**Kick-off: pedestal chess table**

Hotels, clubs and private libraries keep asking us for a chess table that stays set up in the room as furniture and has its own men. We will make a pedestal chess table with a drawer and 32 figural men: an Indian court against a British garrison of the nineteenth century. Plan on 40 tables a year.

Two players sit opposite each other.
- The playing surface is 700 to 750 mm above the floor, with squares of 30 to 40 mm. It is hard-wearing and wipes clean with a damp cloth.
- Over the outer 200 mm, where knees go, the underside is at most 110 mm below the playing surface.
- The table fits within 700 x 700 mm in plan, and no foot sticks out past the top.
- With its men it weighs at most 18 kg.
- A player who gets up leans on the middle of an edge with 300 N; nothing may give. With 100 N on any corner the table stays upright, drawer open or shut.
- The drawer holds all the men, opens with at most 20 N, and stays supported to at least 70% of its length. It can't be pulled out by accident, but can be taken out and carried.
- Men are at most 90 mm tall. Held by the base, a man takes 5 N sideways at its top or weapon.
- Rooms are heated, at 30 to 65% relative humidity. Joints in the top must stay closed. The wood that shows is mahogany.

Workshop cost should stay below €1,300 with the men. We are a small cabinet-making shop: we can't work stone, and we have no money for tooling that pays back only over hundreds of sets.

The designer's answer:

**What tips it and what bends it**

Two loads shape the pedestal. The 300 N lean at an edge, with a top 620 mm square, puts 300 x 0.31 = 93 N m into the head of the column. The 100 N on a corner tries to tip the table, and the corner is 438 mm from the centre.

Three legs are the usual answer for a pedestal. Even with toes right out at the top's edge, 310 mm from the centre, the tipping line of three feet passes only about 161 mm out, and a table of 15.9 kg (my estimate) tips at about 96 N on the worst corner. So I take four legs with toes at 290 mm. The tipping line is then 209 mm out on the diagonal, and the corner load is 156 N x 209 / 229 = 142 N. An open drawer with the men, about 1 kg moved 400 mm, lowers that to about 130 N.

The legs could point at the corners or at the middles of the sides. At the corners, legs of this length would tip under a 280 N lean on the front edge with the drawer out. Longer ones would cure that but lever harder on their joints. I point them at the middles, so a foot stands almost under the player who leans. The price is a foot between each player's shoes.

**Stone without the weight**

An inlaid wooden board marks and wears, so the playing surface is marble, bought finished because we can't cut it. A whole top of 12 mm marble would weigh 0.62 x 0.62 x 0.012 x 2,700 = 12.5 kg and break the 18 kg limit. A board 354 mm square weighs 4 kg. It has 34.5 mm squares and lies by its own weight on eight cork pads in a rebate, 1 mm clear all round and 1 mm proud.

The frame round it can't be solid mahogany. Across the grain I allow 0.7% movement, which is 0.9 mm on boards 132 mm wide and opens their mitres. I use one 18 mm plywood board with 1 mm mahogany veneer. Only the 22 mm lippings that carry the moulding are solid, and they move 0.15 mm.

**A drawer thin enough for knees**

The tallest man stands 80 mm. A drawer that held him upright would put the underside some 130 mm below the playing surface, so the men lie down. Plinths are 26.5 mm across, and the drawer has 30.5 mm of depth above its bottom. Inside it is 179 x 452 mm: six men abreast, three rows at 80 mm for the tall ones and three at 64 mm for the pawns, take 432 mm and give 36 places.

The stack is then 22 mm of plywood bearer, a 49 mm drawer opening and the 19 mm top. The aprons are 71 mm high, and the underside is 91 mm below the stone.

The drawer slides on the waxed bearer between beech guides, 0.7 mm clear a side. Kickers 1 mm above its sides hold its rear down once it is more than half out; at full stroke that play lets the front sink by about 5 mm. At 400 mm out, its last 80 mm are still over the runner, and the last 36 mm of them lie under the flat of the kickers. Its weight, 160 mm beyond the support, then presses about 20 N on the kickers and 30 N on the runner. At a friction of 0.35 that makes 17 N to pull.

A mahogany turn button on the drawer's back ends the stroke. It overlaps a catch under the top by 6 mm; turned aside, it passes, and the drawer comes out. Ramps under the kickers' ends lead it back in. A wave washer holds the button by friction.

**From the top down to the floor**

The bearer is tongued into the front and rear aprons and carries the drawer, so it can also carry the top's moment. Four M6 bolts, 110 mm apart, join it to a mahogany head block; the lean pulls each of two bolts with 93 / 0.11 / 2 = 420 N. The block is mortised for the column's tenon, 50 mm across and 42 mm over two flats, which set the top square to the legs. Block and column are of one wood, and a 12 mm coach screw with a 58 mm washer draws them together.

The tenon is 59 mm long, in a block 60 mm deep. If it took the whole lean alone, it would bear with 6M/(wL²) = 4.3 MPa on the 37 mm of width that the mortise's drilled corners leave, and mahogany takes about 7 across the grain. A 44 mm tenon in a 45 mm block would bear with 7.8 MPa. The shoulder and the screw would take a share of that, but with a player's weight on the joint I don't lean on them. The price is a block that hangs 15 mm lower, and bolts 80 mm long. The column's neck, 44 mm across, bends with 11 MPa, which is easy for mahogany.

At the foot, the lean loads one leg with 300 x 310 / 290 = 320 N. That makes 83 N m at the hub, pressing the top of the joint shut and pulling the bottom open with 1 to 1.4 kN. A dowelled joint would rely on glue for that pull. I use a tapered sliding dovetail that hooks 3 mm a side and tightens over its last 4 mm, with a 2 mm steel spider screwed underneath as a back-up.

**Making forty**

Apart from the head block, the hidden wood is plywood and beech, because mahogany there costs money nobody sees. The column is turned, then indexed for its four sockets and two flats. One leg shape serves all four places. It is carved on the router from both sides of a plank, with the grain from hub to toe, so it can have no undercut seen from the side. The joints in the top board and the bearer are cut from one face, so the sheet's real thickness doesn't enter their fit. The drawer is dovetailed on the router, with relieved corners. The brass knob is turned, and the spider and top clips are laser cut.

There are 15 different figures, and 13 of them are needed only 40 or 80 times a year. Casting would need a mould for each, so I print them in resin and paint them. Each has a peg glued into a turned mahogany plinth with felt below. Resin is brittle, so long weapons lean on the hats and are fused there.

**Order of assembly**

The glued legs are driven into the hub from below and the spider is screwed on. The soles are dressed level on a flat plate before the 5 mm foot pads are glued on, so the table doesn't rock. The head block follows, drawn down by its coach screw. The aprons are glued up round the bearer with its guides, kickers and stops, and this case is bolted to the pedestal. The drawer goes in. The finished top is set on and clipped to the aprons from below, then come the pads, the stone and the men.

**Check against the brief**

- Playing surface: met, 726 mm.
- Squares: met, 34.5 mm.
- Wear and wiping: polished marble, met for a damp cloth. Acid drinks etch it, and a large spill can run through the 1 mm gap towards the drawer. Both points are open: the gap needs a soft seal, and we must ask the buyers whether drinks will stand on the board.
- Knee room: met, 91 mm. The head block hangs lower but starts 235 mm in.
- Plan: met, 620 x 623 mm over the knob; the feet span 580 mm.
- Mass: 15.9 kg estimated, to be weighed.
- 300 N lean: to be tested. By calculation the tenon could carry it alone, at 4.3 MPa where mahogany takes about 7. What the legs' dovetails hold against their 1 to 1.4 kN isn't shown yet and has to be worked out as well.
- 100 N on a corner: met by calculation, 142 N shut and about 130 N open.
- Drawer: room for all the men, met. Support to 83% of its length, met. Stop and removal, met. Pull of about 17 N at full stroke, to be tested.
- Men's height: met, 80 mm.
- 5 N on a man: to be tested. It puts up to 26 MPa into a standing man's ankles, and I count on 45 for the resin. The weapons still lack a sum: the highlander's bayonet has a free tip only 1 mm thick, which must be calculated and, if need be, thickened before release. A hard knock on a man held fast, or a fall to the floor, may break him. Loose on the board, he just topples.
- Closed joints in the top: to be tested through a heating season.
- Mahogany where wood shows: met, with the drawer shut or open. Pine would show in the open drawer and beech under the men, so the plinths and the drawer's sides, back and turn button are mahogany, and its bottom is mahogany-faced plywood. That adds some timber cost.
- Cost: not costed, so €1,300 isn't shown. It takes prices for the stone board and the printed men, and our hours, above all for painting 32 men a table. Plywood and beech out of sight, one leg shape and men without moulds serve it.

One fault in looks is not settled: the gentleman, the crowned king and the gowned queen stand on plinths of the other army's colour, so the plinth doesn't tell the sides apart. Dress does, except for the gentleman, a European who plays for the Indian court. These three plinths must change colour, so that each army has its own.

design.py (build123d, millimetres) builds the pieces and their assembly, and ends with product, the parts list, where each made piece names the folder of its shop programs. Its other words: bodies: what moves as one, the first standing still; joins: how the copies of a body hold; joints: a tree, each at 0 in the pose drawn; holds_by: the pair that keeps a setting, or hand, or load; loose: taken away before the rest moves; stops: copies that meet at the end of a range; order: each copy with the way it comes from, and how far; show: about six seconds of the product at work; carries: the load of its use; yearly: how many are made in a year; spec: the ratings, loads, sizes and flows of such a product. Part 1 of 2:

FILE: design.py
"""Pedestal chess table with a drawer, a stone board and 32 figural men."""
from functools import cache
from math import cos, pi, radians, sin, sqrt, tan

from build123d import *


# Top: a plywood board that keeps its size, with solid lippings and four mitred leaves of veneer
HEIGHT, TOP, TOP_T = 725, 620, 19
EDGE_R, COVE_R, NOSE_R, MOULDING = 1.5, 6, 5, 14
FIT, GAP = 0.1, 0.5  # glue line and free play, a side
VENEER_T, LIP_W, LIP_TONGUE, LIP_TONGUE_T = 1, 22, 8, 6
SEAT_DEPTH, SEAT_R, STONE_GAP, LEDGE, LEDGE_R = 12, 1.5, 1, 12, 9
CORE, CORE_T = TOP - 2 * LIP_W, TOP_T - VENEER_T
TOP_Z, COVE_Z = HEIGHT - TOP_T, CORE_T - COVE_R

# Stone board
STONE, SQUARE, LINE, STONE_EDGE = 354, 34.5, 5.5, 1
STONE_T, INLAY_T = 12, 3
PAD_L, PAD_W, PAD_T, PAD_R, PAD_X = 40, 10, 1, 2, 110
SEAT = STONE / 2 + STONE_GAP
STONE_Z = HEIGHT - SEAT_DEPTH + PAD_T
PLAY_Z = STONE_Z + STONE_T
STONES = ["GBRBYBKB", "BGBGBGBG", "KBRBYBWB", "BWBRBUBK", "YBTBYBGB", "BRBYBYBW", "GBWBRBGB", "BYBRBGBR"]  # ranks, near to far
STONE_KINDS = {"B": ("Black", "#1c2022"), "W": ("White", "#e6e6e0"), "G": ("Green", "#98a088"), "Y": ("Yellow", "#ccb478"),
               "R": ("Rose", "#b89c9c"), "K": ("Red", "#c4603f"), "T": ("Turquoise", "#7cc4ac"), "U": ("Blue", "#8098c0")}

# Aprons
APRON, APRON_H, OPENING_W, OPENING_H = 584, 71, 200, 49
BEAD_R, BEAD_STEP, BEAD_H = 4, 1, 11
APRON_T = 18
APRON_Z = TOP_Z - APRON_H
INSIDE = APRON / 2 - APRON_T
KEY_T, KEY_W, KEY_IN = 4, 13, 6  # corner spline, and its middle from the inner face
BLOCK, BLOCK_H = [(0, 0), (30, 0), (30, 5), (5, 30), (0, 30)], 60  # corner block
CLIP_X, CLIP_W, CLIP_T, CLIP_R, CLIP_DROP = 200, 16, 1, 4, 14
CLIP_FLANGE, CLIP_TONGUE, CLIP_HOLE, CLIP_GAP = 22, 13, 13, 5
CLIP_FREE = 5  # degrees that the tongue is bent further than it sits, so that it draws the top down
KERF_L, KERF_W, KERF_DEPTH = 26, 4, 10
CLIP_SCREW_Y, KERF_Z = INSIDE - CLIP_GAP - CLIP_HOLE, APRON_H - CLIP_DROP - KERF_W / 2
CLIP_SCREWS = [at for a in (-CLIP_X, CLIP_X) for b in (-CLIP_SCREW_Y, CLIP_SCREW_Y) for at in ((a, b), (b, a))]

# Bearer and drawer supports
BEARER_W, BEARER_T, TONGUE_T, TONGUE_L = 300, 22, 10, 10
GUIDE_T, GUIDE_SUNK, KICKER_W, KICKER_T = 18, 4, 30, 8
RAMP_L, RAMP_H = 25, 7  # lead-in under the kickers' ends
SWELL = 1  # room over the kickers, the drawer sides and the column's tenon
RAIL_L = 2 * (INSIDE - GAP)
KICKER_SCREWS = (-220, 0, 220)
STOP_W, STOP_L, STOP_H, STOP_X = 24, 40, 15, 85
RUN_Z = TOP_Z - OPENING_H
GUIDE_H = OPENING_H - SWELL - KICKER_T + GUIDE_SUNK
GUIDE_X = (OPENING_W + GUIDE_T) / 2 + 2 * FIT  # set back by the play of the tongue and the housing

# Drawer
KNOB_D, KNOB_L = 18, 21
KNOB = [(7, 0), (7, 1), (5.5, 2.5, -1.5), (5.5, 12.5, 8), (KNOB_D / 2, 16.5, -4.5), (6.5, 20, -3.7), (0.01, KNOB_L, -22)]
DRAWER_L, SIDE_T, BOTTOM_T, GROOVE_Z, GROOVE_DEPTH = 480, 10, 4, 4, 4
TAIL_W, TAIL_L, TAIL_T, TAIL_ANGLE, RELIEF_D = 12, 10, 6, 14, 3
FRONT_TAILS, BACK_TAILS = (16, 32), (24,)  # above the runner
KNOB_THREAD, KNOB_DRILLED, KNOB_CLEAR = 9, 12, 4.5  # M4
DRAWER_OUT, CATCH_L, CATCH_W, CATCH_T = 400, 60, 20, 8  # stroke, and the block under the top that ends it
BUTTON_W, BUTTON_T, BUTTON_Z, BUTTON_REACH = 14, 6, 28, 19  # turned aside, it lets the drawer come right out
WAVE_SET = 0.8  # the lock nut leaves the button's wave washer this high, so that it holds by friction
DRAWER_W, FRONT_H, SIDE_H = OPENING_W - 2 * GAP, OPENING_H - 2 * GAP, GUIDE_H - GUIDE_SUNK - SWELL
SIDE_Y = APRON_T - TAIL_L
TAILS = [(-1, z) for z in FRONT_TAILS] + [(1, z) for z in BACK_TAILS]
STOP_Y, BACK_Y = DRAWER_L - APRON / 2 + STOP_L / 2, DRAWER_L - TAIL_L
CATCH_Y = BACK_Y - BUTTON_T - DRAWER_OUT - APRON / 2 - CATCH_W / 2
SIDE_L, BACK_Z = DRAWER_L - SIDE_Y, GROOVE_Z + BOTTOM_T + GAP
BOTTOM_W, BOTTOM_L = DRAWER_W - 2 * (SIDE_T - GROOVE_DEPTH + GAP), DRAWER_L - APRON_T + GROOVE_DEPTH - GAP

# Column: the turning from the foot up, as (r, z) for a straight and (r, z, radius) for an arc; a positive radius is a hollow
HUB_Z, HUB_R, FLAT_R, KNEE_Z = 121, 35.5, 31, 204
HEAD, HEAD_T, HEAD_R = 150, 60, 15
BOLT_X, BOLT_CLEAR, INSERT_D, INSERT_L, INSERT_PILOT = 55, 7.5, 10, 20, 8.5  # M6, with room for the block to move
TENON_D, TENON_FLATS, TENON_L = 50, 42, HEAD_T - SWELL  # the flats set the top square to the legs
DRAW_D, DRAW_L, DRAW_SHANK, DRAW_AF, DRAW_HEAD, DRAW_PILOT = 12, 90, 36, 19, 8, 8.5  # coach screw DIN 571
PLATE_BORE, PLATE_D, PLATE_T = 14, 58, 6  # its timber washer DIN 1052, which also centres the bearer
SHANK_DEPTH, DRAW_DEPTH = DRAW_SHANK - PLATE_T, DRAW_L - PLATE_T
SHOULDER_Z, FLAT_W = APRON_Z - HEAD_T, sqrt(TENON_D ** 2 - TENON_FLATS ** 2)
TURNING = [(HUB_R, HUB_Z), (HUB_R, 220), (32.5, 224, -5), (32.5, 226.5), (32, 238.5, -6.8), (32, 240.5), (26, 259, 11.5),
           (26, 269, -5.2), (36, 318, -115), (32, 325, -8), (32, 326.5), (29, 330, -3.5), (27, 337, 10), (22, 530),
           (HUB_R, 563, 50), (HUB_R, SHOULDER_Z), (TENON_D / 2 - FIT / 2, SHOULDER_Z), (TENON_D / 2 - FIT / 2, SHOULDER_Z + TENON_L)]  # collar and tenon
DOVE_W, DOVE_DEPTH, DOVE_L, DOVE_ROOT, DOVE_ANGLE = 20, 12, 65, 5, 14
DOVE_TAPER, DOVE_DRAW = 0.5, 0.03  # a side: wider at the foot, and tight when driven home, so that it draws the shoulder in
SOCKET_L, SOCKET_R, DOVE_SLOPE = DOVE_L + DOVE_ROOT, FLAT_R - DOVE_DEPTH, tan(radians(DOVE_ANGLE))
DOVE = [(SOCKET_R + GAP, HUB_Z), (SOCKET_R + GAP, HUB_Z + DOVE_L), (FLAT_R, HUB_Z + DOVE_L), (FLAT_R, KNEE_Z)]  # from the side

# Legs: sections as (r, top, half width, height of the rounding), and the sawn underside as (r, z)
LEGS, GRAIN, FOOT_T = 4, 33, 5
LEG_ROWS = [(24, 226, 17, 16), (42, 206, 17, 16), (58, 191.5, 17, 14), (76, 186.5, 17, 13), (94, 181.5, 17, 14), (110, 171, 17, 19),
            (123, 147, 16.5, 27), (136, 113, 15.5, 28), (151, 84, 14.5, 22), (169, 61.5, 13.5, 17), (189, 47.5, 12.5, 13),
            (214, 38, 14, 12), (240, 35, 16.5, 13), (260, 33, 17.5, 15), (274, 28, 15.5, 15), (284, 20, 10.5, 11), (289, 11, 3, 4)]
HEEL_R, SOLE_R, TOE_R = 43, 236, 290
LEG_UNDER = [(HEEL_R, HUB_Z), (65, 134.5), (92, 120), (126, 72), (179, 25), (SOLE_R, FOOT_T)]  # tangent arcs, level at the second point
FOOT_BACK, FOOT_EDGE = 221, 2
FOOT = [(FOOT_BACK, -14.5), (256, -17.5, -200), (284, -11, -46), (284, 11, -13.1), (256, 17.5, -46), (FOOT_BACK, 14.5, -200)]
SPIDER_T, SPIDER_W, SPIDER_HUB = 2, 14, 30
LEG_SCREW_R, HUB_SCREW_R = 37, 23
SPIDER_SCREWS = [(r * cos(radians(a)), r * sin(radians(a))) for r, first in ((LEG_SCREW_R, 0), (HUB_SCREW_R, 45)) for a in range(first, 360, 90)]

# Screws: pilot, clearance and countersink for the sizes 3.5 and 3
PILOT, CLEAR, SINK, SMALL_PILOT, SMALL_CLEAR, SMALL_SINK = 2.5, 4, 7, 2, 3.3, 6
SHORT, LONG, BOLT_L = 16, 25, 80
BOLT_WASHER_T, KNOB_WASHER_T, WAVE_T, NUT_AF, NUT_H = 1.6, 0.8, 0.5, 7, 5
CLIP_PILOT, STOP_PILOT, GUIDE_PILOT = SHORT - CLIP_T, LONG - STOP_H + 1, LONG - KICKER_T + 1
BACK_PILOT, SPIDER_PILOT = SHORT - BOTTOM_T + 1, LONG - SPIDER_T + 1

# Men
PLINTH = [(12.5, 0), (12.5, 4, -3), (10.5, 4.5), (7.5, 7.5, -5), (7.5, 12.5, 3.4), (10, 17, -5)]
PLINTH_H, GROUND_R, GROUND_T = PLINTH[-1][1], 10, 2.5
FELT_D, FELT_T, PEG_D, PEG_L, PEG_HOLE = 22, 1, 5, 6, 7
DOME_Z, DOME_R = 28.5, 10
BELT_T, BARREL_R, FOLD = 0.4, 1.05, 0.09  # a fold's depth against the cloth's girth
# Resin is brittle, so the sepoy's bayonet and the lance lean on the hats, fused to them, and end within their height
SEPOY_BUTT_X, SEPOY_LEAN, LANCE_FOOT, LANCE_TIP = -6.9, 5.5, (-7, -2, 15.4), (-2.8, 3.6, 56.5)
UP = (Align.CENTER, Align.CENTER, Align.MIN)
DOWN = (Align.CENTER, Align.CENTER, Align.MAX)
CUT = Mode.SUBTRACT


def outline(start, *steps):
    """A closed face from straights (x, y) and arcs (x, y, radius)."""
    with BuildSketch() as sketch:
        with BuildLine():
            here = start
            for x, y, *radius in (*steps, start):
                RadiusArc(here, (x, y), radius[0]) if radius else Line(here, (x, y))
                here = (x, y)
        make_face()
    return sketch.face()


def turned(profile):
    """The solid of revolution of an (r, z) profile, closed flat to the axis at both ends."""
    with BuildPart() as part:
        with BuildSketch(Plane.XZ):
            add(outline((0, profile[0][1]), *profile, (0, profile[-1][1])))
        revolve(axis=Axis.Z)
    return part.part


def drill(d, depth):
    """A blind hole down from z = 0, with the drill's point."""
    return turned([(0.01, -depth - 0.3 * d), (d / 2, -depth), (d / 2, 0)])


def mitre(half):
    """Cuts both ends of a piece that lies along X at 45 degrees; they meet y = 0 at x = half."""
    for side in (-1, 1):
        split(bisect_by=Plane((side * half, 0, 0), z_dir=(-side, -1, 0)))


# Top
def make_top_board():
    """Grooved all round for the lippings, with a rebated opening for the stone."""
    with BuildPart() as board:
        Box(CORE, CORE, CORE_T, align=UP)
        with BuildSketch(Plane.XY.offset(CORE_T / 2)):
            Rectangle(CORE, CORE)
            offset(amount=-LIP_TONGUE - GAP, mode=CUT)
        extrude(amount=LIP_TONGUE_T / 2 + FIT, both=True, mode=CUT)
        for half, corner, floor in ((SEAT, SEAT_R, TOP_T - SEAT_DEPTH), (SEAT - LEDGE, LEDGE_R, 0)):
            with BuildSketch(Plane.XY.offset(floor)):
                RectangleRounded(2 * half, 2 * half, corner)
            extrude(amount=CORE_T, mode=CUT)
        with Locations([Pos(at) * Rot(180, 0, 0) for at in CLIP_SCREWS]):
            add(drill(PILOT, CLIP_PILOT), mode=CUT)
    return board.part


def make_lipping():
    """The table's edge is y = 0."""
    with BuildPart() as lipping:
        with BuildSketch(Plane.YZ):
            add(outline((EDGE_R, 0), (0, EDGE_R, EDGE_R), (0, COVE_Z - NOSE_R), (NOSE_R, COVE_Z, NOSE_R), (MOULDING - COVE_R, COVE_Z),
                        (MOULDING, CORE_T, -COVE_R), (LIP_W, CORE_T), (LIP_W, 0)))
            with Locations((LIP_W, CORE_T / 2)):
                Rectangle(2 * LIP_TONGUE, LIP_TONGUE_T)
        extrude(amount=TOP / 2, both=True)
        mitre(TOP / 2)
    return lipping.part


def make_veneer():
    """It reaches from the cove, over the lipping's joint, to the stone."""
    with BuildPart() as leaf:
        with Locations((0, (MOULDING + TOP / 2 - SEAT) / 2)):
            Box(TOP, TOP / 2 - SEAT - MOULDING, VENEER_T, align=UP)
        mitre(TOP / 2)
    return leaf.part


def block(length, width, height):
    with BuildPart() as part:
        Box(length, width, height, align=UP)
    return part.part


def make_bedding_pad():
    with BuildPart() as pad:
        with BuildSketch():
            RectangleRounded(PAD_L, PAD_W, PAD_R)
        extrude(amount=PAD_T)
    return pad.part


def make_stone_slab():
    with BuildPart() as slab:
        Box(STONE, STONE, STONE_T, align=UP)
        fillet(slab.edges().group_by(Axis.Z)[-1], STONE_EDGE)
        with Locations((0, 0, STONE_T)):
            Box(8 * SQUARE + 2 * LINE, 8 * SQUARE + 2 * LINE, INLAY_T, align=DOWN, mode=CUT)
    return slab.part


def make_stone_line():
    return block(8 * SQUARE + LINE, LINE, INLAY_T)


def make_stone_square():
    return block(SQUARE, SQUARE, INLAY_T)


# Aprons: the outer face is y = 0
def apron():
    with BuildPart() as rail:
        with BuildSketch(Plane.YZ):
            add(outline((APRON_T, 0), (-BEAD_STEP, 0), (-BEAD_STEP, 2 * BEAD_R, BEAD_R), (-BEAD_STEP, BEAD_H), (0, BEAD_H),
                        (0, APRON_H), (APRON_T, APRON_H)))
        extrude(amount=TOP / 2, both=True)
        mitre(APRON / 2)
        with BuildSketch(Plane.XZ.offset(-APRON_T)):
            with Locations([(x, KERF_Z) for x in (-CLIP_X, CLIP_X)]):
                SlotOverall(KERF_L, KERF_W)
        extrude(amount=KERF_DEPTH, mode=CUT)
    return rail.part


def make_side_apron():
    with BuildPart() as rail:
        add(apron())
        with Locations([(side * (INSIDE + KEY_IN), APRON_T - KEY_IN) for side in (-1, 1)]):
            Box(KEY_W + 2 * GAP, KEY_T + 2 * FIT, APRON_H, align=UP, mode=CUT)
    return rail.part


def make_rear_apron():
    with BuildPart() as rail:
        add(apron())
        with Locations([(side * (INSIDE + KEY_IN), APRON_T - KEY_IN) for side in (-1, 1)]):
            Box(KEY_T + 2 * FIT, KEY_W + 2 * GAP, APRON_H, align=UP, mode=CUT)
        with BuildSketch(Plane.XZ.offset(-APRON_T)):
            with Locations((0, BEARER_T / 2)):
                Rectangle(BEARER_W + 2 * FIT, TONGUE_T + 2 * FIT)
                with GridLocations(BEARER_W + 2 * FIT, TONGUE_T + 2 * FIT - RELIEF_D, 2, 2):
                    Circle(RELIEF_D / 2)
        extrude(amount=TONGUE_L + GAP, mode=CUT)
    return rail.part


def make_front_apron():
    with BuildPart() as rail:
        add(make_rear_apron())
        with Locations((0, 0, APRON_H)):
            Box(OPENING_W, 2 * APRON_T, OPENING_H, align=DOWN, mode=CUT)
    return rail.part


def make_corner_spline():
    return block(KEY_T, KEY_W, APRON_H)


def make_corner_block():
    with BuildPart() as part:
        with BuildSketch():
            Polygon(*BLOCK, align=None)
        extrude(amount=BLOCK_H)
    return part.part


def make_clip():
    """The flange lies under the top (z = 0) and points to +y; the tongue hooks into the apron."""
    with BuildPart() as clip:
        with BuildSketch(Plane.YZ):
            Polygon((-CLIP_TONGUE, -CLIP_DROP), (-CLIP_TONGUE, -CLIP_DROP - CLIP_T), (CLIP_T, -CLIP_DROP - CLIP_T), (CLIP_T, -CLIP_T),
                    (CLIP_FLANGE, -CLIP_T), (CLIP_FLANGE, 0), (0, 0), (0, -CLIP_DROP), align=None)
            for radius, corners in ((CLIP_R, [(0, -CLIP_DROP), (CLIP_T, -CLIP_T)]), (CLIP_R + CLIP_T, [(0, 0), (CLIP_T, -CLIP_DROP - CLIP_T)])):
                fillet([vertices().sort_by_distance(corner)[0] for corner in corners], radius)
        extrude(amount=CLIP_W / 2, both=True)
        with Locations((0, CLIP_HOLE)):
            Hole(CLEAR / 2)
    return clip.part


# Bearer and drawer supports
def make_bearer():
    with BuildPart() as board:
        Box(BEARER_W, 2 * INSIDE, BEARER_T, align=UP)
        with Locations((0, 0, BEARER_T / 2)):
            Box(BEARER_W, 2 * (INSIDE + TONGUE_L), TONGUE_T)
        with Locations((0, 0, BEARER_T)):
            with GridLocations(2 * GUIDE_X, 0, 2, 1):
                Box(GUIDE_T + 2 * FIT, 2 * INSIDE, GUIDE_SUNK, align=DOWN, mode=CUT)
            with GridLocations(2 * BOLT_X, 2 * BOLT_X, 2, 2):
                Hole(INSERT_PILOT / 2)
            Hole(PLATE_D / 2 + GAP)
            with Locations([(x, STOP_Y) for x in (-STOP_X, STOP_X)]):
                add(drill(PILOT, STOP_PILOT), mode=CUT)
    return board.part


def make_guide():
    with BuildPart() as guide:
        Box(GUIDE_T, RAIL_L, GUIDE_H, align=UP)
        with Locations([(0, y, GUIDE_H) for y in KICKER_SCREWS]):
            add(drill(PILOT, GUIDE_PILOT), mode=CUT)
    return guide.part


def make_kicker():
    with BuildPart() as kicker:
        with Locations(((GUIDE_T - KICKER_W) / 2, 0)):
            Box(KICKER_W, RAIL_L, KICKER_T, align=UP)
        with BuildSketch(Plane.YZ):
            Polygon((RAIL_L / 2 - RAMP_L, 0), (RAIL_L / 2, 0), (RAIL_L / 2, RAMP_H), align=None)
            mirror(about=Plane.YZ)
        extrude(amount=KICKER_W, both=True, mode=CUT)
        with Locations([(0, y, KICKER_T) for y in KICKER_SCREWS]):
            CounterSinkHole(CLEAR / 2, SINK / 2, counter_sink_angle=90)
    return kicker.part


def make_stop():
    with BuildPart() as stop:
        Box(STOP_W, STOP_L, STOP_H, align=UP)
        with Locations((0, 0, STOP_H)):
            CounterSinkHole(CLEAR / 2, SINK / 2, counter_sink_angle=90)
    return stop.part


def make_catch():
    return block(CATCH_L, CATCH_W, CATCH_T)


# Drawer: z = 0 is the runner
def drawer_end(thickness, bottom, top, tails):
    """A board with its inner face at y = 0 and a dovetail socket for each tail of the sides."""
    with BuildPart() as end:
        with Locations((0, -thickness / 2, bottom)):
            Box(DRAWER_W, thickness, top - bottom, align=UP)
        with BuildSketch(Plane.XZ.offset(TAIL_L)):
            with Locations([(side * DRAWER_W / 2, z) for side in (-1, 1) for z in tails]):
                SlotCenterToCenter(2 * TAIL_T, TAIL_W)
        extrude(amount=-TAIL_L, taper=TAIL_ANGLE, mode=CUT)
    return end.part


def make_drawer_front():
    with BuildPart() as front:
        add(drawer_end(APRON_T, GAP, GAP + FRONT_H, FRONT_TAILS))
        with BuildSketch(Plane.XZ):
            with Locations((0, (GROOVE_Z + BACK_Z) / 2)):
                SlotCenterToCenter(BOTTOM_W, BACK_Z - GROOVE_Z)
        extrude(amount=GROOVE_DEPTH, mode=CUT)
        with Locations(Plane.XZ * Pos(0, OPENING_H / 2)):
            Hole(KNOB_CLEAR / 2)
    return front.part


def make_drawer_back():
    with BuildPart() as back:
        add(drawer_end(TAIL_L, BACK_Z, SIDE_H, BACK_TAILS))
        with Locations(Pos(0, -TAIL_L / 2, BACK_Z) * Rot(180, 0, 0)):
            add(drill(SMALL_PILOT, BACK_PILOT), mode=CUT)
        with Locations(Plane.XZ * Pos(0, BUTTON_Z)):
            Hole(KNOB_CLEAR / 2)
    return back.part


def make_turn_button():
    """It turns about Z and points to +y."""
    with BuildPart() as button:
        with BuildSketch(), Locations((0, (BUTTON_REACH - BUTTON_W / 2) / 2)):
            SlotOverall(BUTTON_REACH + BUTTON_W / 2, BUTTON_W, rotation=90)
        extrude(amount=BUTTON_T)
        Hole(KNOB_CLEAR / 2)
    return button.part


def tail_corners(side, z):
    """One tail of a drawer side, from its lower root round to its upper one; side is -1 at the front."""
    tip = TAIL_W / 2 - FIT
    root = tip - TAIL_L * tan(radians(TAIL_ANGLE))
    return [(side * (SIDE_L / 2 - back), z + half) for back, half in ((TAIL_L, -root), (0, -tip), (0, tip), (TAIL_L, root))]


RELIEFS = [(tail_corners(side, z)[k][0] + side, tail_corners(side, z)[k][1] + way * 0.8) for side, z in TAILS for k, way in ((0, -1), (3, 1))]


def make_right_drawer_side():
    """Its outer face is x = 0."""
    with BuildPart() as board:
        with Locations((-SIDE_T / 2, 0)):
            Box(SIDE_T, SIDE_L - 2 * TAIL_L, SIDE_H, align=UP)
        with BuildSketch(Plane.YZ):
            for side, z in TAILS:
                Polygon(*tail_corners(side, z)[::side], align=None)
        extrude(amount=-TAIL_T)
        with Locations(Plane.YZ), Locations(RELIEFS):
            Hole(RELIEF_D / 2)
        with Locations((-SIDE_T, 0, GROOVE_Z)):
            Box(2 * GROOVE_DEPTH, SIDE_L, BACK_Z - GROOVE_Z, align=UP, mode=CUT)
    return board.part


def make_left_drawer_side():
    return mirror(make_right_drawer_side(), Plane.YZ)


def make_drawer_bottom():
    with BuildPart() as bottom:
        Box(BOTTOM_W, BOTTOM_L, BOTTOM_T, align=UP)
        with Locations(Pos(0, (BOTTOM_L - TAIL_L) / 2) * Rot(180, 0, 0)):
            CounterSinkHole(SMALL_CLEAR / 2, SMALL_SINK / 2, counter_sink_angle=90)
    return bottom.part

def make_knob():
    with BuildPart() as knob:
        add(turned(KNOB))
        with Locations(Rot(180, 0, 0)):
            Hole(2, KNOB_THREAD)
            add(drill(3.3, KNOB_DRILLED), mode=CUT)
    return knob.part

# Pedestal
def dove_half(r, z):
    """Half the width of a socket."""
    return DOVE_W / 2 + DOVE_TAPER * (1 - (z - HUB_Z) / SOCKET_L) - (r - SOCKET_R) * DOVE_SLOPE


def make_column():
    with BuildPart() as socket:
        for r in (SOCKET_R, FLAT_R):
            end = HUB_Z + SOCKET_L
            mouth, tip = dove_half(r, HUB_Z), dove_half(r, end)
            with BuildSketch(Plane.YZ.offset(r)):
                add(outline((-mouth, HUB_Z), (mouth, HUB_Z), (tip, end), (0, end + tip, -tip), (-tip, end, -tip)))
        loft(ruled=True)
        with Locations((HUB_R, 0, HUB_Z)):
            Box(2 * (HUB_R - FLAT_R), 2 * HUB_R, KNEE_Z - HUB_Z + FIT, align=UP)
    with BuildPart() as column:
        add(turned(TURNING))
        with PolarLocations(0, LEGS):
            add(socket.part, mode=CUT)
        with Locations((0, 0, SHOULDER_Z)), GridLocations(TENON_FLATS - FIT + TENON_D, 0, 2, 1):
            Box(TENON_D, TENON_D, TENON_L, align=UP, mode=CUT)
        with Locations((0, 0, SHOULDER_Z + TENON_L)):
            add([drill(DRAW_D, SHANK_DEPTH), drill(DRAW_PILOT, DRAW_DEPTH)], mode=CUT)
        with Locations(Pos(0, 0, HUB_Z) * Rot(180, 0, 0)), PolarLocations(HUB_SCREW_R, LEGS, 180 / LEGS):
            add(drill(PILOT, SPIDER_PILOT), mode=CUT)
    return column.part


def make_head_block():
    """The mortise's flats lie along the grain, and its corners are drilled out."""
    with BuildPart() as head:
        with BuildSketch():
            RectangleRounded(HEAD, HEAD, HEAD_R)
        extrude(amount=HEAD_T)
        with BuildSketch():
            Circle(TENON_D / 2)
            Rectangle(TENON_FLATS, HEAD, mode=Mode.INTERSECT)
        extrude(amount=HEAD_T, mode=CUT)
        with GridLocations(2 * BOLT_X, 2 * BOLT_X, 2, 2):
            Hole(BOLT_CLEAR / 2)
        with GridLocations(TENON_FLATS, FLAT_W, 2, 2):
            Hole(BOLT_CLEAR / 2)
    return head.part


def leg_carving():
    """The carved back and flanks of a leg, reaching down to the floor."""
    with BuildPart() as body:
        for r, top, half, rounding in LEG_ROWS:
            with BuildSketch(Plane.YZ.offset(r)):
                with BuildLine():
                    EllipticalCenterArc((0, top - rounding), half, rounding, start_angle=0, arc_size=180)
                    Polyline((-half, top - rounding), (-half, 0), (half, 0), (half, top - rounding))
                make_face()
        loft()
    return body.part


def leg_outline():
    """What the saw leaves: the dovetail, the underside, the sole and the flat of the knee."""
    with BuildSketch() as sketch:
        with BuildLine():
            TangentArc(LEG_UNDER[1], LEG_UNDER[0], tangent=(-1, 0))
            way = (1, 0)
            for start, end in zip(LEG_UNDER[1:], LEG_UNDER[2:]):
                way = TangentArc(start, end, tangent=way) % 1
            Polyline(LEG_UNDER[-1], (TOE_R, FOOT_T), (TOE_R, KNEE_Z), *DOVE[::-1], LEG_UNDER[0])
        make_face()
        fillet(vertices().sort_by_distance(DOVE[2])[0], DOVE_ROOT)
    return sketch.face()


ALONG_GRAIN = Rot(0, -GRAIN, 0)


def make_leg():
    """Lies as in its plank: the grain runs along X, from hub to toe."""
    with BuildPart() as leg:
        add(leg_carving())
        split(bisect_by=Plane.YZ.offset(FLAT_R))
        for z in (HUB_Z, HUB_Z + SOCKET_L):
            flank = [(r, dove_half(r, z) + DOVE_DRAW) for r in (FLAT_R, SOCKET_R)]
            with BuildSketch(Plane.XY.offset(z)):
                Polygon(*flank, *[(r, -half) for r, half in flank[::-1]], align=None)
        loft(ruled=True)
        with BuildSketch(Plane.XZ):
            add(leg_outline())
        extrude(amount=HUB_R, both=True, mode=Mode.INTERSECT)
        with Locations(Pos(LEG_SCREW_R, 0, HUB_Z) * Rot(180, 0, 0)):
            add(drill(PILOT, SPIDER_PILOT), mode=CUT)
    with BuildPart() as lying:
        add(ALONG_GRAIN * leg.part)
    return lying.part


def make_foot_pad():
    with BuildPart() as pad:
        extrude(outline(*FOOT), amount=FOOT_T, dir=(0, 0, 1))
        fillet(pad.edges().group_by(Axis.Z)[-1].filter_by(GeomType.CIRCLE), FOOT_EDGE)
    return pad.part


def make_spider():
    with BuildPart() as spider:
        with BuildSketch():
            Circle(SPIDER_HUB)
            with PolarLocations(LEG_SCREW_R / 2, LEGS):
                SlotCenterToCenter(LEG_SCREW_R, SPIDER_W)
            with Locations(SPIDER_SCREWS):
                Circle(CLEAR / 2, mode=CUT)
        extrude(amount=SPIDER_T)
    return spider.part


# Men: a figure faces -y, and z = 0 is the top of its plinth
def make_plinth():
    with BuildPart() as plinth:
        add(turned(PLINTH))
        with Locations((0, 0, PLINTH_H)):
            add(drill(PEG_D, PEG_HOLE), mode=CUT)
    return plinth.part


def make_felt():
    return turned([(FELT_D / 2, 0), (FELT_D / 2, FELT_T)])


def ground():
    return turned([((PEG_D - GAP) / 2, -PEG_L), ((PEG_D - GAP) / 2, 0), (GROUND_R, 0), (GROUND_R, 1.5), (GROUND_R - 1.5, GROUND_T)])


def section(wide, deep, folds):
    """An oval, smooth or gathered into folds."""
    count = 2 * (folds or 4)
    rim = [Vector(wide * cos(2 * pi * k / count), deep * sin(2 * pi * k / count)) * (1 - FOLD * (folds and k % 2)) for k in range(count)]
    if folds:
        return Face(Wire([Edge.make_spline([rim[k - 1], rim[k], rim[k + 1]], parameters=[0, 1, 2]) for k in range(0, count, 2)]))
    return Face(Wire([Edge.make_spline(rim, periodic=True, parameters=list(range(count + 1)))]))


def section(wide, deep, folds):
    """An oval, smooth or gathered into folds."""
    count = 2 * (folds or 4)
    rim = [Vector(wide * cos(2 * pi * k / count), deep * sin(2 * pi * k / count)) * (1 - FOLD * (folds and k % 2)) for k in range(count)]
    if folds:
        return Face(Wire([Edge.make_spline([rim[k - 1], rim[k], rim[k + 1]], parameters=[0, 1, 2]) for k in range(0, count, 2)]))
    return Face(Wire([Edge.make_spline(rim, periodic=True, parameters=list(range(count + 1)))]))


def section(wide, deep, folds):
    """An oval, smooth or gathered into folds."""
    count = 2 * (folds or 4)
    rim = [Vector(wide * cos(2 * pi * k / count), deep * sin(2 * pi * k / count)) * (1 - FOLD * (folds and k % 2)) for k in range(count)]
    if folds:
        return Face(Wire([Edge.make_spline([rim[k - 1], rim[k], rim[k + 1]], parameters=[0, 1, 2]) for k in range(0, count, 2)]))
    return Face(Wire([Edge.make_spline(rim, periodic=True, parameters=list(range(count + 1)))]))


def section(wide, deep, folds):
    """An oval, smooth or gathered into folds."""
    count = 2 * (folds or 4)
    rim = [Vector(wide * cos(2 * pi * k / count), deep * sin(2 * pi * k / count)) * (1 - FOLD * (folds and k % 2)) for k in range(count)]
    if folds:
        return Face(Wire([Edge.make_spline([rim[k - 1], rim[k], rim[k + 1]], parameters=[0, 1, 2]) for k in range(0, count, 2)]))
    return Face(Wire([Edge.make_spline(rim, periodic=True, parameters=list(range(count + 1)))]))


def section(wide, deep, folds):
    """An oval, smooth or gathered into folds."""
    count = 2 * (folds or 4)
    rim = [Vector(wide * cos(2 * pi * k / count), deep * sin(2 * pi * k / count)) * (1 - FOLD * (folds and k % 2)) for k in range(count)]
    if folds:
        return Face(Wire([Edge.make_spline([rim[k - 1], rim[k], rim[k + 1]], parameters=[0, 1, 2]) for k in range(0, count, 2)]))
    return Face(Wire([Edge.make_spline(rim, periodic=True, parameters=list(range(count + 1)))]))


def carved(*rows, folds=0):
    """A flowing body through sections (x, y, z, half width, half depth) that stand square to its line; one size makes a section round."""
    spots, across = [Vector(row[:3]) for row in rows], Vector(1, 0, 0)
    runs = [(b - a).normalized() for a, b in zip(spots, spots[1:])]
    with BuildPart() as body:
        for row, spot, before, after in zip(rows, spots, runs[:1] + runs, runs + runs[-1:]):
            way = (before + after).normalized()
            across -= way * across.dot(way)
            add(Plane(spot, across, way) * section(row[3], row[-1], folds))
        loft()
    return body.part


def mirrored(side, rows):
    return [(side * x, *rest) for x, *rest in rows]


def fused(*parts):
    with BuildPart() as whole:
        add(parts)
    return whole.part


# A man's parts lie about the middle of his shoulders
TORSO = [(0, 0.4, 2.4, 1.5), (0, 0.4, 0.8, 4.2, 2.4), (0, 0.3, -1.6, 5.6, 3.2), (0, 0, -5.5, 5.1, 3.7), (0, 0, -10.5, 4.1, 3),
         (0, 0.1, -15, 4.7, 3.3), (0, 0.2, -19, 3.9, 2.6)]
HATS = {"bonnet": [(0, 0.1, 7.4, 3, 3.4), (0, 0.2, 9.5, 4, 4.2), (-0.2, 0.3, 12.5, 4.2, 4.4), (-0.3, 0.3, 14.6, 3), (-0.3, 0.3, 15.4, 1.2)],
        "cap": [(0, 0, 7.6, 2.9, 3.3), (0, 0, 9.4, 3.2, 3.5), (0, 0, 10.6, 3.7, 3.9), (0, 0, 11.2, 3.2, 3.4)],
        "turban": [(0, -3.7, 9.3, 0.8), (0, -2.5, 9.2, 2.9, 2.1), (0, 0.2, 8.9, 3.9, 2.8), (0, 2.9, 8.3, 3, 2.3), (0, 4.1, 7.9, 0.8)],
        "crown": [(0, 0, 7.8, 2.8, 3.2), (0, 0, 9.6, 3.1, 3.3), (0, 0, 11.4, 3.7), (0, 0, 12.9, 1.6), (0, 0, 14.6, 0.9)],
        "top hat": [(0, 0, 7.8, 3, 3.4), (0, 0, 10, 2.9, 3.1), (0, 0, 13, 3.2, 3.4)],
        "helmet": [(0, 0.2, 7.4, 3.6, 4.2), (0, 0.1, 9, 3, 3.4), (0, 0, 10.8, 1.9), (0, 0, 12.2, 0.9), (0, 0, 14.5, 0.7)],
        "hair": [(0, 2.3, 4.6, 1.2), (0, 1.5, 6, 2.6, 2.4), (0, 0.5, 7.8, 2.9, 3.1), (0, -0.3, 9.3, 2.1, 2.3), (0, -0.6, 9.9, 0.8)]}
HAT_FOLDS = {"bonnet": 9, "turban": 11, "crown": 6, "hair": 8}
UPPER_ARM = [(-0.25, 0.7), (-0.1, 1.8), (0.25, 2.2), (0.65, 2), (1, 1.7), (1.17, 0.7)]  # as (share of the length, radius)
FOREARM = [(-0.2, 0.6), (0, 1.5), (0.35, 1.8), (0.7, 1.6), (1, 1.45)]
ARMS = {"down": [(7, 0.9, -8.6), (6.7, -0.9, -14.8)], "hip": [(9.8, 1.5, -7), (6.2, -0.8, -11.8)],
        "front": [(7, 0, -8.2), (3.6, -3.4, -11)], "behind": [(7.4, 2.2, -8), (3, 4.6, -12.2)],
        "rifle": [(8.4, 3.2, -7.4), (7.9, -1.3, -7.2)], "knee": [(7.8, -0.8, -7.6), (6.3, -5.4, -10.6)],
        "slope": [(8.4, 3.2, -7.4), (6.9, -1.3, -7.2)]}  # elbow and wrist


@cache
def head(hat):
    with BuildPart() as part:
        add(carved((0, -1.7, 2.9, 0.8), (0, -1.1, 3.7, 1.8, 2), (0, -0.4, 5.3, 2.4, 2.9), (0, -0.1, 7.2, 2.5, 3), (0, 0, 8.6, 1.7, 2.1)))
        add(carved((0, -2.6, 7.2, 0.3), (0, -3, 6.2, 0.4, 0.6), (0, -3.2, 5.3, 0.6, 0.8)))  # nose
        with Locations((0, -3.5, 6.6)), GridLocations(2.4, 0, 2, 1):
            Sphere(0.8, mode=CUT)  # eyes
        with Locations((0, -3.3, 4.5)):
            Box(1.6, 1.4, 0.4, mode=CUT)  # mouth
        with Locations((0, 0, 5.9)), GridLocations(4.5, 0, 2, 1):
            Sphere(0.7)  # ears
        add(carved((0, 0.5, 0.5, 2.1), (0, 0.3, 3, 1.8), (0, 0.2, 5.6, 1.7)))  # neck
        add(carved(*HATS[hat], folds=HAT_FOLDS.get(hat, 0)))
    return part.part


@cache
def arm(side, pose):
    """A sleeve, and a hand with fingers and thumb."""
    shoulder, elbow, wrist = map(Vector, mirrored(side, [(4.9, 0.3, -1.7), *ARMS[pose]]))
    parts = [carved(*[(*a + (b - a) * share, r) for share, r in rows]) for a, b, rows in ((shoulder, elbow, UPPER_ARM), (elbow, wrist, FOREARM))]
    cuff = Plane(wrist, z_dir=wrist - elbow)
    fingers = carved((0, 0, -1.5, 0.9), (0, 0, 0.4, 1.05), (0, 0, 1.9, 1.4, 1.1), (0, 0.2, 3.4, 1.1, 0.7), folds=6)
    thumb = carved((0.2 * side, 0, 0.5, 0.5), (1.1 * side, 0.5, 1.5, 0.6), (1.3 * side, 1, 2.6, 0.45))
    return fused(*parts, cuff * fingers, cuff * thumb)


@cache
def torso(sash):
    """With a waist belt, and a belt over the shoulder if sash is its slope."""
    girth = carved(*[(x, y, z, *[half + BELT_T for half in halves]) for x, y, z, *halves in TORSO])
    belts = [Pos(0, 0, -10.6) * Box(20, 20, 2.2)] + [Pos(0, 0, -4.6) * Rot(0, sash, 0) * Box(20, 20, 1.6)] * bool(sash)
    return fused(carved(*TORSO), girth & fused(*belts))


def bust(z, y, hat, right, left, hem, flare, folds=0, sash=0, gaze=0):
    """From the hat to the skirt of the coat or gown, which ends hem below the shoulders."""
    skirt = carved((0, 0, -10.5, 3.6, 2.5), (0, 0, -14.5, 5.6, 4.1), (0, 0, -(14.5 + hem) / 2, 2.9 + flare / 2, 2.2 + 0.4 * flare),
                   (0, 0, -hem, flare, 0.8 * flare), folds=folds)
    return [Pos(0, y, z) * part for part in (torso(sash), skirt, Rot(0, 0, gaze) * head(hat), arm(-1, right), arm(1, left))]


def boot(x, y, z, turn):
    return Pos(x, y, z) * Rot(0, 0, turn) * carved((0, 2.3, 0.8, 0.8), (0, 1.2, 0.9, 1.7, 1.6), (0, -1.4, 0.8, 1.7, 1.5), (0, -3.7, 0.5, 1.4, 1), (0, -4.7, 0.4, 0.6))


def figure(*parts):
    return fused(*parts, ground())


def standing(hat, right, left, hem, **more):
    legs = []
    for side, step in ((-1, 0.6), (1, -0.8)):
        legs.append(carved(*mirrored(side, [(1.8, 0.1, 31, 2.1), (2.3, step / 2 - 0.2, 24, 2.5), (2.8, step - 0.5, 17, 2.15), (3, step + 0.4, 11.5, 2.25),
                                            (3.1, step + 0.4, 6, 1.9), (3.1, step + 0.3, 1.5, 2)])))
        legs.append(boot(side * 3.1, step, GROUND_T, side * 14))
    return bust(47, 0, hat, right, left, hem, 3.4 + hem / 9, **more) + legs


def make_blue_officer():
    return figure(*standing("hair", "hip", "down", 21, gaze=15))


def make_khaki_officer():
    return figure(*standing("hair", "front", "hip", 24, sash=-48))


def make_crowned_king():
    beard = carved((0, -1.6, 51.6, 1.5, 1), (0, -2.8, 48.6, 2, 1.3), (0, -3.6, 45.4, 1.5, 1), (0, -3.7, 43, 0.6), folds=6)
    return figure(*standing("crown", "down", "down", 27, folds=8), beard)


def make_turbaned_king():
    breeches = [carved((x, 0, 24, 2.8), (1.1 * x, y, 17, 2.75), (1.15 * x, y + 0.5, 13, 2.6), folds=7) for x, y in ((-2.6, 0.2), (2.6, -1.1))]
    return figure(*standing("turban", "down", "hip", 27, folds=14), *breeches)


def make_courtier():
    shawl = carved((0, 1, 49.6, 2.4, 1.6), (0, 2.2, 47, 4.9, 2), (0, 3.2, 44, 2.8, 1.2), (0, 3.5, 41.6, 0.6), folds=6)
    return figure(*standing("turban", "down", "down", 21, folds=6), shawl)


def make_gentleman():
    brim = Pos(0, 0, 54.6) * turned([(4.4, 0), (4.6, 0.8)])
    return figure(*standing("top hat", "hip", "behind", 21), brim)


def make_gowned_queen():
    bun = carved((0, 0.6, 54.4, 1), (0, 1.4, 55.8, 1.9), (0, 2, 57.2, 1.5), (0, 2.2, 57.8, 0.6), folds=5)
    return figure(*bust(45, 0, "hair", "front", "down", 43.5, 8.2, folds=11, gaze=30), bun)


def make_veiled_queen():
    veil = carved((0, 0.5, 55.4, 1.5), (0, 0.9, 53.2, 3.3, 2.9), (0, 1.6, 49.5, 4, 3), (0, 2.1, 45, 5.8, 3.1), (0, 2.4, 40, 6.3, 3.2),
                  (0, 2.6, 35, 6, 3.2), (-0.4, 3, 30, 5.4, 3), (-1, 3.6, 25.5, 4.3, 2.5), (-1.7, 4.1, 22, 2.6, 1.8), (-2, 4.3, 20.5, 1.4), folds=12)
    return figure(*bust(45, 0, "hair", "front", "down", 43.5, 7.6, folds=13), veil)


def kneeling(hat, hem, flare, folds, right, blade, butt_x, lean=0):
    """A rifleman on his right knee; the rifle leans on his shoulder, and its bayonet on his hat."""
    legs = [carved((-2, 1, 14, 2.4), (-3, -0.6, 8.5, 2.6), (-3.6, -2.2, 4, 2.1), (-3.7, -2.6, 1.5, 1.5)),
            carved((-3.6, -2, 3.6, 1.5), (-3.5, 2, 3.9, 2), (-3.3, 6, 3.6, 1.4), (-3.2, 8, 2.8, 0.9)),
            carved((1.6, 1.2, 13, 2.3), (3.4, -2.6, 14, 2.6), (4.6, -5.6, 14.6, 2.2), (5, -7, 14.7, 1.5), (5.1, -7.6, 14.7, 0.5)),
            carved((4.9, -6.2, 15.6, 1.4), (4.6, -5.2, 11, 2.05), (4, -4, 6, 1.5), (3.8, -3.4, 1.5, 1.4)), boot(3.8, -3.6, GROUND_T, 20)]
    slope = Pos(butt_x, -4.2, 1.3) * Rot(-9, lean, 0)
    rifle = slope * carved((0, 0, 0, 1.1, 1.9), (0, 0, 11, 1.1, 1.4), (0, 0, 22, 1.15), (0, 0, 33, BARREL_R))
    bayonet = slope * carved(*blade)
    return [*bust(29, 1, hat, right, "knee", hem, flare, folds, sash=48), *legs, rifle, bayonet]


def make_sepoy():
    blade = [(0, 0, 31, 0.7), (0, 0, 35, 0.85, 0.95), (0, 0, 39.5, 0.7)]
    return figure(*kneeling("cap", 18, 5.8, 0, "slope", blade, SEPOY_BUTT_X, SEPOY_LEAN))


def make_highlander():
    sporran = carved((0.4, -2.4, 16, 1.2, 0.9), (0.5, -3.8, 12.5, 2.2, 1.4), (0.6, -4.7, 7.5, 2.9, 1.5), (0.6, -4.6, 4, 1.9, 1), folds=7)
    hackle = carved((2.9, -0.4, 37.5, 0.6), (3.7, -0.4, 41, 1.1), (3.4, -0.2, 44, 1.2), (2.8, 0, 45.5, 0.6), folds=5)
    tails = carved((-3, 1.6, 42.5, 0.9), (-4.4, 1.6, 38.5, 1.7, 2.1), (-4.5, 1.6, 34, 1.5, 1.9), (-4.1, 1.6, 28.6, 0.9, 1.2), folds=5)
    pouch = Pos(-2.8, -2.2, 17.4) * Rot(0, 0, -25) * Box(3.4, 2.4, 3)
    blade = [(0, 0, 31, 0.6), (0, 0.1, 35, 0.75, 0.9), (0, 0, 41, 0.5)]
    return figure(*kneeling("bonnet", 26.9, 7.4, 14, "rifle", blade, -6.2), sporran, hackle, tails, pouch)


@cache
def mount():
    """A rearing horse, with its rider's legs."""
    parts = [carved((0, 8, 17.6, 1.8), (0, 6.2, 19.4, 4.7), (0, 2.6, 22.6, 5.4, 5.7), (0, -1.4, 26.2, 4.9, 5.4), (0, -4.8, 30.2, 4.1, 4.9),
                    (0, -6.6, 35.4, 2.6, 3.4), (0, -7.4, 40, 2, 2.5), (0, -8, 42.6, 1.1)),  # rump to poll
             carved((0, -6.8, 42.6, 0.9), (0, -8.8, 41, 2.2, 2.5), (0, -11.4, 38, 1.5, 1.7), (0, -13, 36, 1.5), (0, -13.7, 35.1, 0.7)),  # head
             carved((0, -7, 43.4, 0.5), (0, -5, 40.6, 1, 1.3), (0, -3.4, 36, 1.1, 1.4), (0, -1.6, 32, 0.7), folds=5),  # mane
             carved((0, 7.4, 22, 1), (0, 9.6, 18, 1.6), (0, 8.8, 10, 2.3), (0, 7, 1.5, 1.9), folds=6)]  # tail
    for side in (-1, 1):
        parts += [carved(*mirrored(side, rows)) for rows in (
            [(2.2, 4.8, 23, 1.8), (3, 3.8, 19, 2.8, 3.9), (3.3, 2.2, 14, 2.1, 2.7), (3.1, 4.2, 9, 1.5, 1.7), (3.1, 3, 5, 1.4), (3.1, 2, 1.5, 2)],  # hind leg
            [(2, -4, 28, 1.9), (2.6, -8.4, 27.4, 1.8), (2.8, -11.6, 25.8, 1.3), (2.8, -11.8, 22.6, 1), (2.7, -10, 19.6, 1.3)],  # foreleg
            [(1, -7.6, 41.4, 0.7), (1.5, -7.5, 43.2, 0.7), (1.7, -7.5, 44.8, 0.4)],  # ear
            [(1.8, 3, 32, 2.3), (4.2, 0.8, 28.8, 2.5), (5.7, -1.2, 24.6, 1.9), (5.8, 0, 20, 1.8), (5.7, 1, 15.4, 1.3)])]  # the rider's leg
        parts.append(boot(side * 5.7, 0.6, 14.6, side * 10))
    return fused(*parts)


def horseman(hat, right, **more):
    return [*bust(46, 3, hat, right, "front", 18, 5.9, sash=-48, **more), mount()]


def make_hussar():
    return figure(*horseman("cap", "down", gaze=25))


def make_lancer():
    lance = carved((*LANCE_FOOT, 1.1), (*LANCE_TIP, BARREL_R))
    pennant = Pos(LANCE_TIP) * carved((0.3, -0.3, -2.4, 0.8), (-1.5, -0.3, -1.9, 1.4, 1), (-4, 0, -1, 0.6))
    return figure(*horseman("helmet", "slope"), lance, pennant)


def make_sowar():
    sabre = carved((3.8, 4.6, 35.6, 0.8), (4.2, 7, 28, 0.9, 1.1), (3.2, 8.8, 20, 0.8, 1), (1.4, 9, 14, 0.7))
    return figure(*horseman("turban", "down"), sabre)


def make_castle():
    with BuildPart() as castle:
        add(ground())
        add(turned([(8.4, 1), (7.4, 6), (7.4, 19), (10.2, 24), (10.2, 25)]))
        for r, low, high, merlons in ((11.5, 24, 38, 8), (5.6, 34, 50, 6)):
            with BuildSketch(Plane.XY.offset(low)):
                RegularPolygon(r, merlons, rotation=180 / merlons)
            extrude(amount=high - low)
            with Locations((0, 0, high)):
                Cylinder(r - 2.4, 3, align=DOWN, mode=CUT)
                with PolarLocations(r - 1.5, merlons):
                    Box(4, r / 4, 2.5, align=DOWN, mode=CUT)
        with Locations((0, 0, 29)), PolarLocations(10.6, 8):
            Box(2, 1.2, 5, mode=CUT)  # arrow slits
    return castle.part

def make_domed_tower():
    with BuildPart() as tower:
        add(ground())
        add(turned([(9.2, 1), (7.6, 5), (7.6, 13), (12.5, 14), (12.5, 15), (6, 18.5), (6, DOME_Z - 8), (4, DOME_Z + 9.2, -DOME_R), (4.4, 39),
                    (2.2, 42), (2.1, 46.5, -2.8), (1, 52)]))
        with BuildSketch(Plane.YZ.offset(6.6), mode=Mode.PRIVATE) as niche:
            add(outline((-1.3, 6), (1.3, 6), (1.3, 10), (-1.3, 10, -1.3)))
        with PolarLocations(0, 10):
            add(extrude(niche.sketch, amount=3, dir=(1, 0, 0), mode=Mode.PRIVATE), mode=CUT)
        with BuildPart(mode=Mode.PRIVATE) as flute:
            with BuildSketch(Plane((0, 0, DOME_Z)).rotated((0, 45, 0))), Locations((DOME_R, 0)):
                Rectangle(1.2, 0.8)
            revolve(axis=Axis((0, 0, DOME_Z), (0, -1, 0)), revolution_arc=100)
        with PolarLocations(0, 12, 15):
            add(flute.part, mode=CUT)
    return tower.part


# Bought fasteners
def make_pan_screw(length):
    with BuildPart() as screw:
        add(turned([(0.35, -length), (1.75, 2.8 - length), (1.75, 0), (3.3, 0), (3.3, 1.7), (2.25, 2.9)]))
    return screw.part


def make_wood_screw(d, length):
    return turned([(0.1, -length), (d / 2, 1.2 * d - length), (d / 2, -d / 2), (d, 0)])

def make_knob_screw():
    return turned([(2, -LONG), (2, 0), (4, 0), (4, 1.4), (2.45, 3.1)])


def make_bolt():
    with BuildPart() as bolt:
        Cylinder(3, BOLT_L, align=DOWN)
        with BuildSketch():
            RegularPolygon(5, 6, major_radius=False)
        extrude(amount=4)
    return bolt.part


def make_draw_screw():
    with BuildPart() as screw:
        add(turned([(0.5, -DRAW_L), (DRAW_D / 2, DRAW_D - DRAW_L), (DRAW_D / 2, 0)]))
        with BuildSketch():
            RegularPolygon(DRAW_AF / 2, 6, major_radius=False)
        extrude(amount=DRAW_HEAD)
    return screw.part


def make_lock_nut():
    with BuildPart() as nut:
        with BuildSketch():
            RegularPolygon(NUT_AF / 2, 6, major_radius=False)
        extrude(amount=NUT_H)
        Hole(2)
    return nut.part


def ring(bore, outside, height):
    with BuildPart() as part:
        Cylinder(outside / 2, height, align=UP)
        Hole(bore / 2)
    return part.part


# The men as set up: ranks from near to far
RANKS = {0: ["Domed tower", "Dark sowar", "Courtier", "Turbaned king", "Veiled queen", "Gentleman", "White sowar", "Domed tower"],
         1: ["Sepoy"] * 8, 6: ["Highlander"] * 8,
         7: ["Castle", "Hussar", "Blue officer", "Crowned king", "Gowned queen", "Khaki officer", "Lancer", "Castle"]}
MEN = [(name, file, rank) for rank, names in RANKS.items() for file, name in enumerate(names)]


def plinth_of(name, rank):
    return "Light plinth" if (rank > 3) != (name in ("Gentleman", "Crowned king", "Gowned queen")) else "Dark plinth"


def on_square(file, rank, z):
    return Pos((file - 3.5) * SQUARE, (rank - 3.5) * SQUARE, PLAY_Z + z) * Rot(0, 0, 180 * (rank < 4))


def squares(kind, square):
    return [on_square(file, rank, -INLAY_T) * square for rank in range(8) for file in range(8) if STONES[rank][file] == kind]


def plinths(kind, plinth):
    return [on_square(file, rank, FELT_T) * plinth for name, file, rank in MEN if plinth_of(name, rank) == kind]


def figures(kind, figure):
    return [on_square(file, rank, FELT_T + PLINTH_H) * figure for name, file, rank in MEN if name == kind]


if __name__ == "__main__":
    sides = [Rot(0, 0, 90 * k) for k in range(4)]  # front, right, rear, left
    flip, at_apron = Rot(180, 0, 0), Pos(0, -APRON / 2, APRON_Z)
    clips = [side * Pos(x, CLIP_GAP - INSIDE, TOP_Z) for side in sides for x in (-CLIP_X, CLIP_X)]
    bolts = [side * Pos(BOLT_X, BOLT_X) for side in sides]
    rails = [side * Pos(GUIDE_X, 0, RUN_Z - GUIDE_SUNK) for side in sides[::2]]
    stops = [Pos(x, STOP_Y, RUN_Z) for x in (-STOP_X, STOP_X)]
    drawer = Pos(0, -APRON / 2, RUN_Z)
    knob, button = drawer * Pos(0, 0, OPENING_H / 2), drawer * Pos(0, BACK_Y, BUTTON_Z) * Rot(90, 0, 0)
    edges_of_top = [side * Pos(0, -TOP / 2, TOP_Z) for side in sides]
    square, plinth, sowar, screw = make_stone_square(), make_plinth(), make_sowar(), make_wood_screw(3.5, LONG)

    def copies(piece, places):
        return [place * piece for place in places]

    assembly = Compound(children=[
        Pos() * make_column(),  # Column-1
        *copies(make_leg(), [side * ALONG_GRAIN.inverse() for side in sides]),  # Leg
        *copies(make_foot_pad(), sides),  # Foot pad
        Pos(0, 0, HUB_Z - SPIDER_T) * make_spider(),  # Spider-1
        *copies(make_pan_screw(LONG), [Pos(x, y, HUB_Z - SPIDER_T) * flip for x, y in SPIDER_SCREWS]),  # Spider screw
        Pos(0, 0, SHOULDER_Z) * make_head_block(),  # Head block-1
        Pos(0, 0, APRON_Z) * ring(PLATE_BORE, PLATE_D, PLATE_T),  # Draw washer-1
        Pos(0, 0, APRON_Z + PLATE_T) * make_draw_screw(),  # Draw screw-1
        *copies(ring(6.4, 18, BOLT_WASHER_T), [place * Pos(0, 0, SHOULDER_Z) * flip for place in bolts]),  # Bolt washer
        *copies(ring(6.4, 12, WAVE_T), [place * Pos(0, 0, SHOULDER_Z - BOLT_WASHER_T) * flip for place in bolts]),  # Bolt spring washer
        *copies(make_bolt(), [place * Pos(0, 0, SHOULDER_Z - BOLT_WASHER_T - WAVE_T) * flip for place in bolts]),  # Bolt
        *copies(ring(6, INSERT_D, INSERT_L), [place * Pos(0, 0, APRON_Z) for place in bolts]),  # Insert
        Pos(0, 0, APRON_Z) * make_bearer(),  # Bearer-1
        *copies(make_guide(), rails),  # Guide
        *copies(make_kicker(), [rail * Pos(0, 0, GUIDE_H) for rail in rails]),  # Kicker
        *copies(screw, [rail * Pos(0, y, GUIDE_H + KICKER_T) for rail in rails for y in KICKER_SCREWS]),  # Kicker screw
        *copies(make_stop(), stops),  # Stop
        *copies(screw, [stop * Pos(0, 0, STOP_H) for stop in stops]),  # Stop screw
        at_apron * make_front_apron(),  # Front apron-1
        sides[2] * at_apron * make_rear_apron(),  # Rear apron-1
        *copies(make_side_apron(), [side * at_apron for side in sides[1::2]]),  # Side apron
        *copies(make_corner_spline(), [Pos(x * (INSIDE + KEY_IN), y * (INSIDE + KEY_IN), APRON_Z) for x, y in ((-1, -1), (1, -1), (1, 1), (-1, 1))]),  # Corner spline
        *copies(make_corner_block(), [side * Pos(-INSIDE, -INSIDE, TOP_Z - BLOCK_H - GAP) for side in sides]),  # Corner block
        Pos(0, 0, TOP_Z) * make_top_board(),  # Top board-1
        *copies(make_lipping(), edges_of_top),  # Lipping
        *copies(make_veneer(), [Pos(0, 0, CORE_T) * edge for edge in edges_of_top]),  # Veneer
        Pos(0, CATCH_Y, TOP_Z - CATCH_T) * make_catch(),  # Catch-1
        *copies(make_clip(), clips),  # Clip
        *copies(make_pan_screw(SHORT), [clip * Pos(0, CLIP_HOLE, -CLIP_T) * flip for clip in clips]),  # Clip screw
        drawer * Pos(0, APRON_T) * make_drawer_front(),  # Drawer front-1
        drawer * Pos(DRAWER_W / 2, SIDE_Y + SIDE_L / 2) * make_right_drawer_side(),  # Right drawer side-1
        drawer * Pos(-DRAWER_W / 2, SIDE_Y + SIDE_L / 2) * make_left_drawer_side(),  # Left drawer side-1
        drawer * Pos(0, BACK_Y) * sides[2] * make_drawer_back(),  # Drawer back-1
        button * make_turn_button(),  # Turn button-1
        button * Pos(0, 0, BUTTON_T) * ring(4.3, 9, WAVE_T),  # Button spring washer-1
        button * Pos(0, 0, BUTTON_T + WAVE_SET) * make_knob_screw(),  # Button screw-1
        button * flip * Pos(0, 0, TAIL_L) * ring(4.3, 9, KNOB_WASHER_T),  # Button washer-1
        button * flip * Pos(0, 0, TAIL_L + KNOB_WASHER_T) * make_lock_nut(),  # Button nut-1
        drawer * Pos(0, DRAWER_L - BOTTOM_L / 2, BACK_Z - BOTTOM_T) * make_drawer_bottom(),  # Drawer bottom-1
        drawer * Pos(0, DRAWER_L - TAIL_L / 2, BACK_Z - BOTTOM_T) * flip * make_wood_screw(3, SHORT),  # Bottom screw-1
        knob * Rot(90, 0, 0) * make_knob(),  # Knob-1
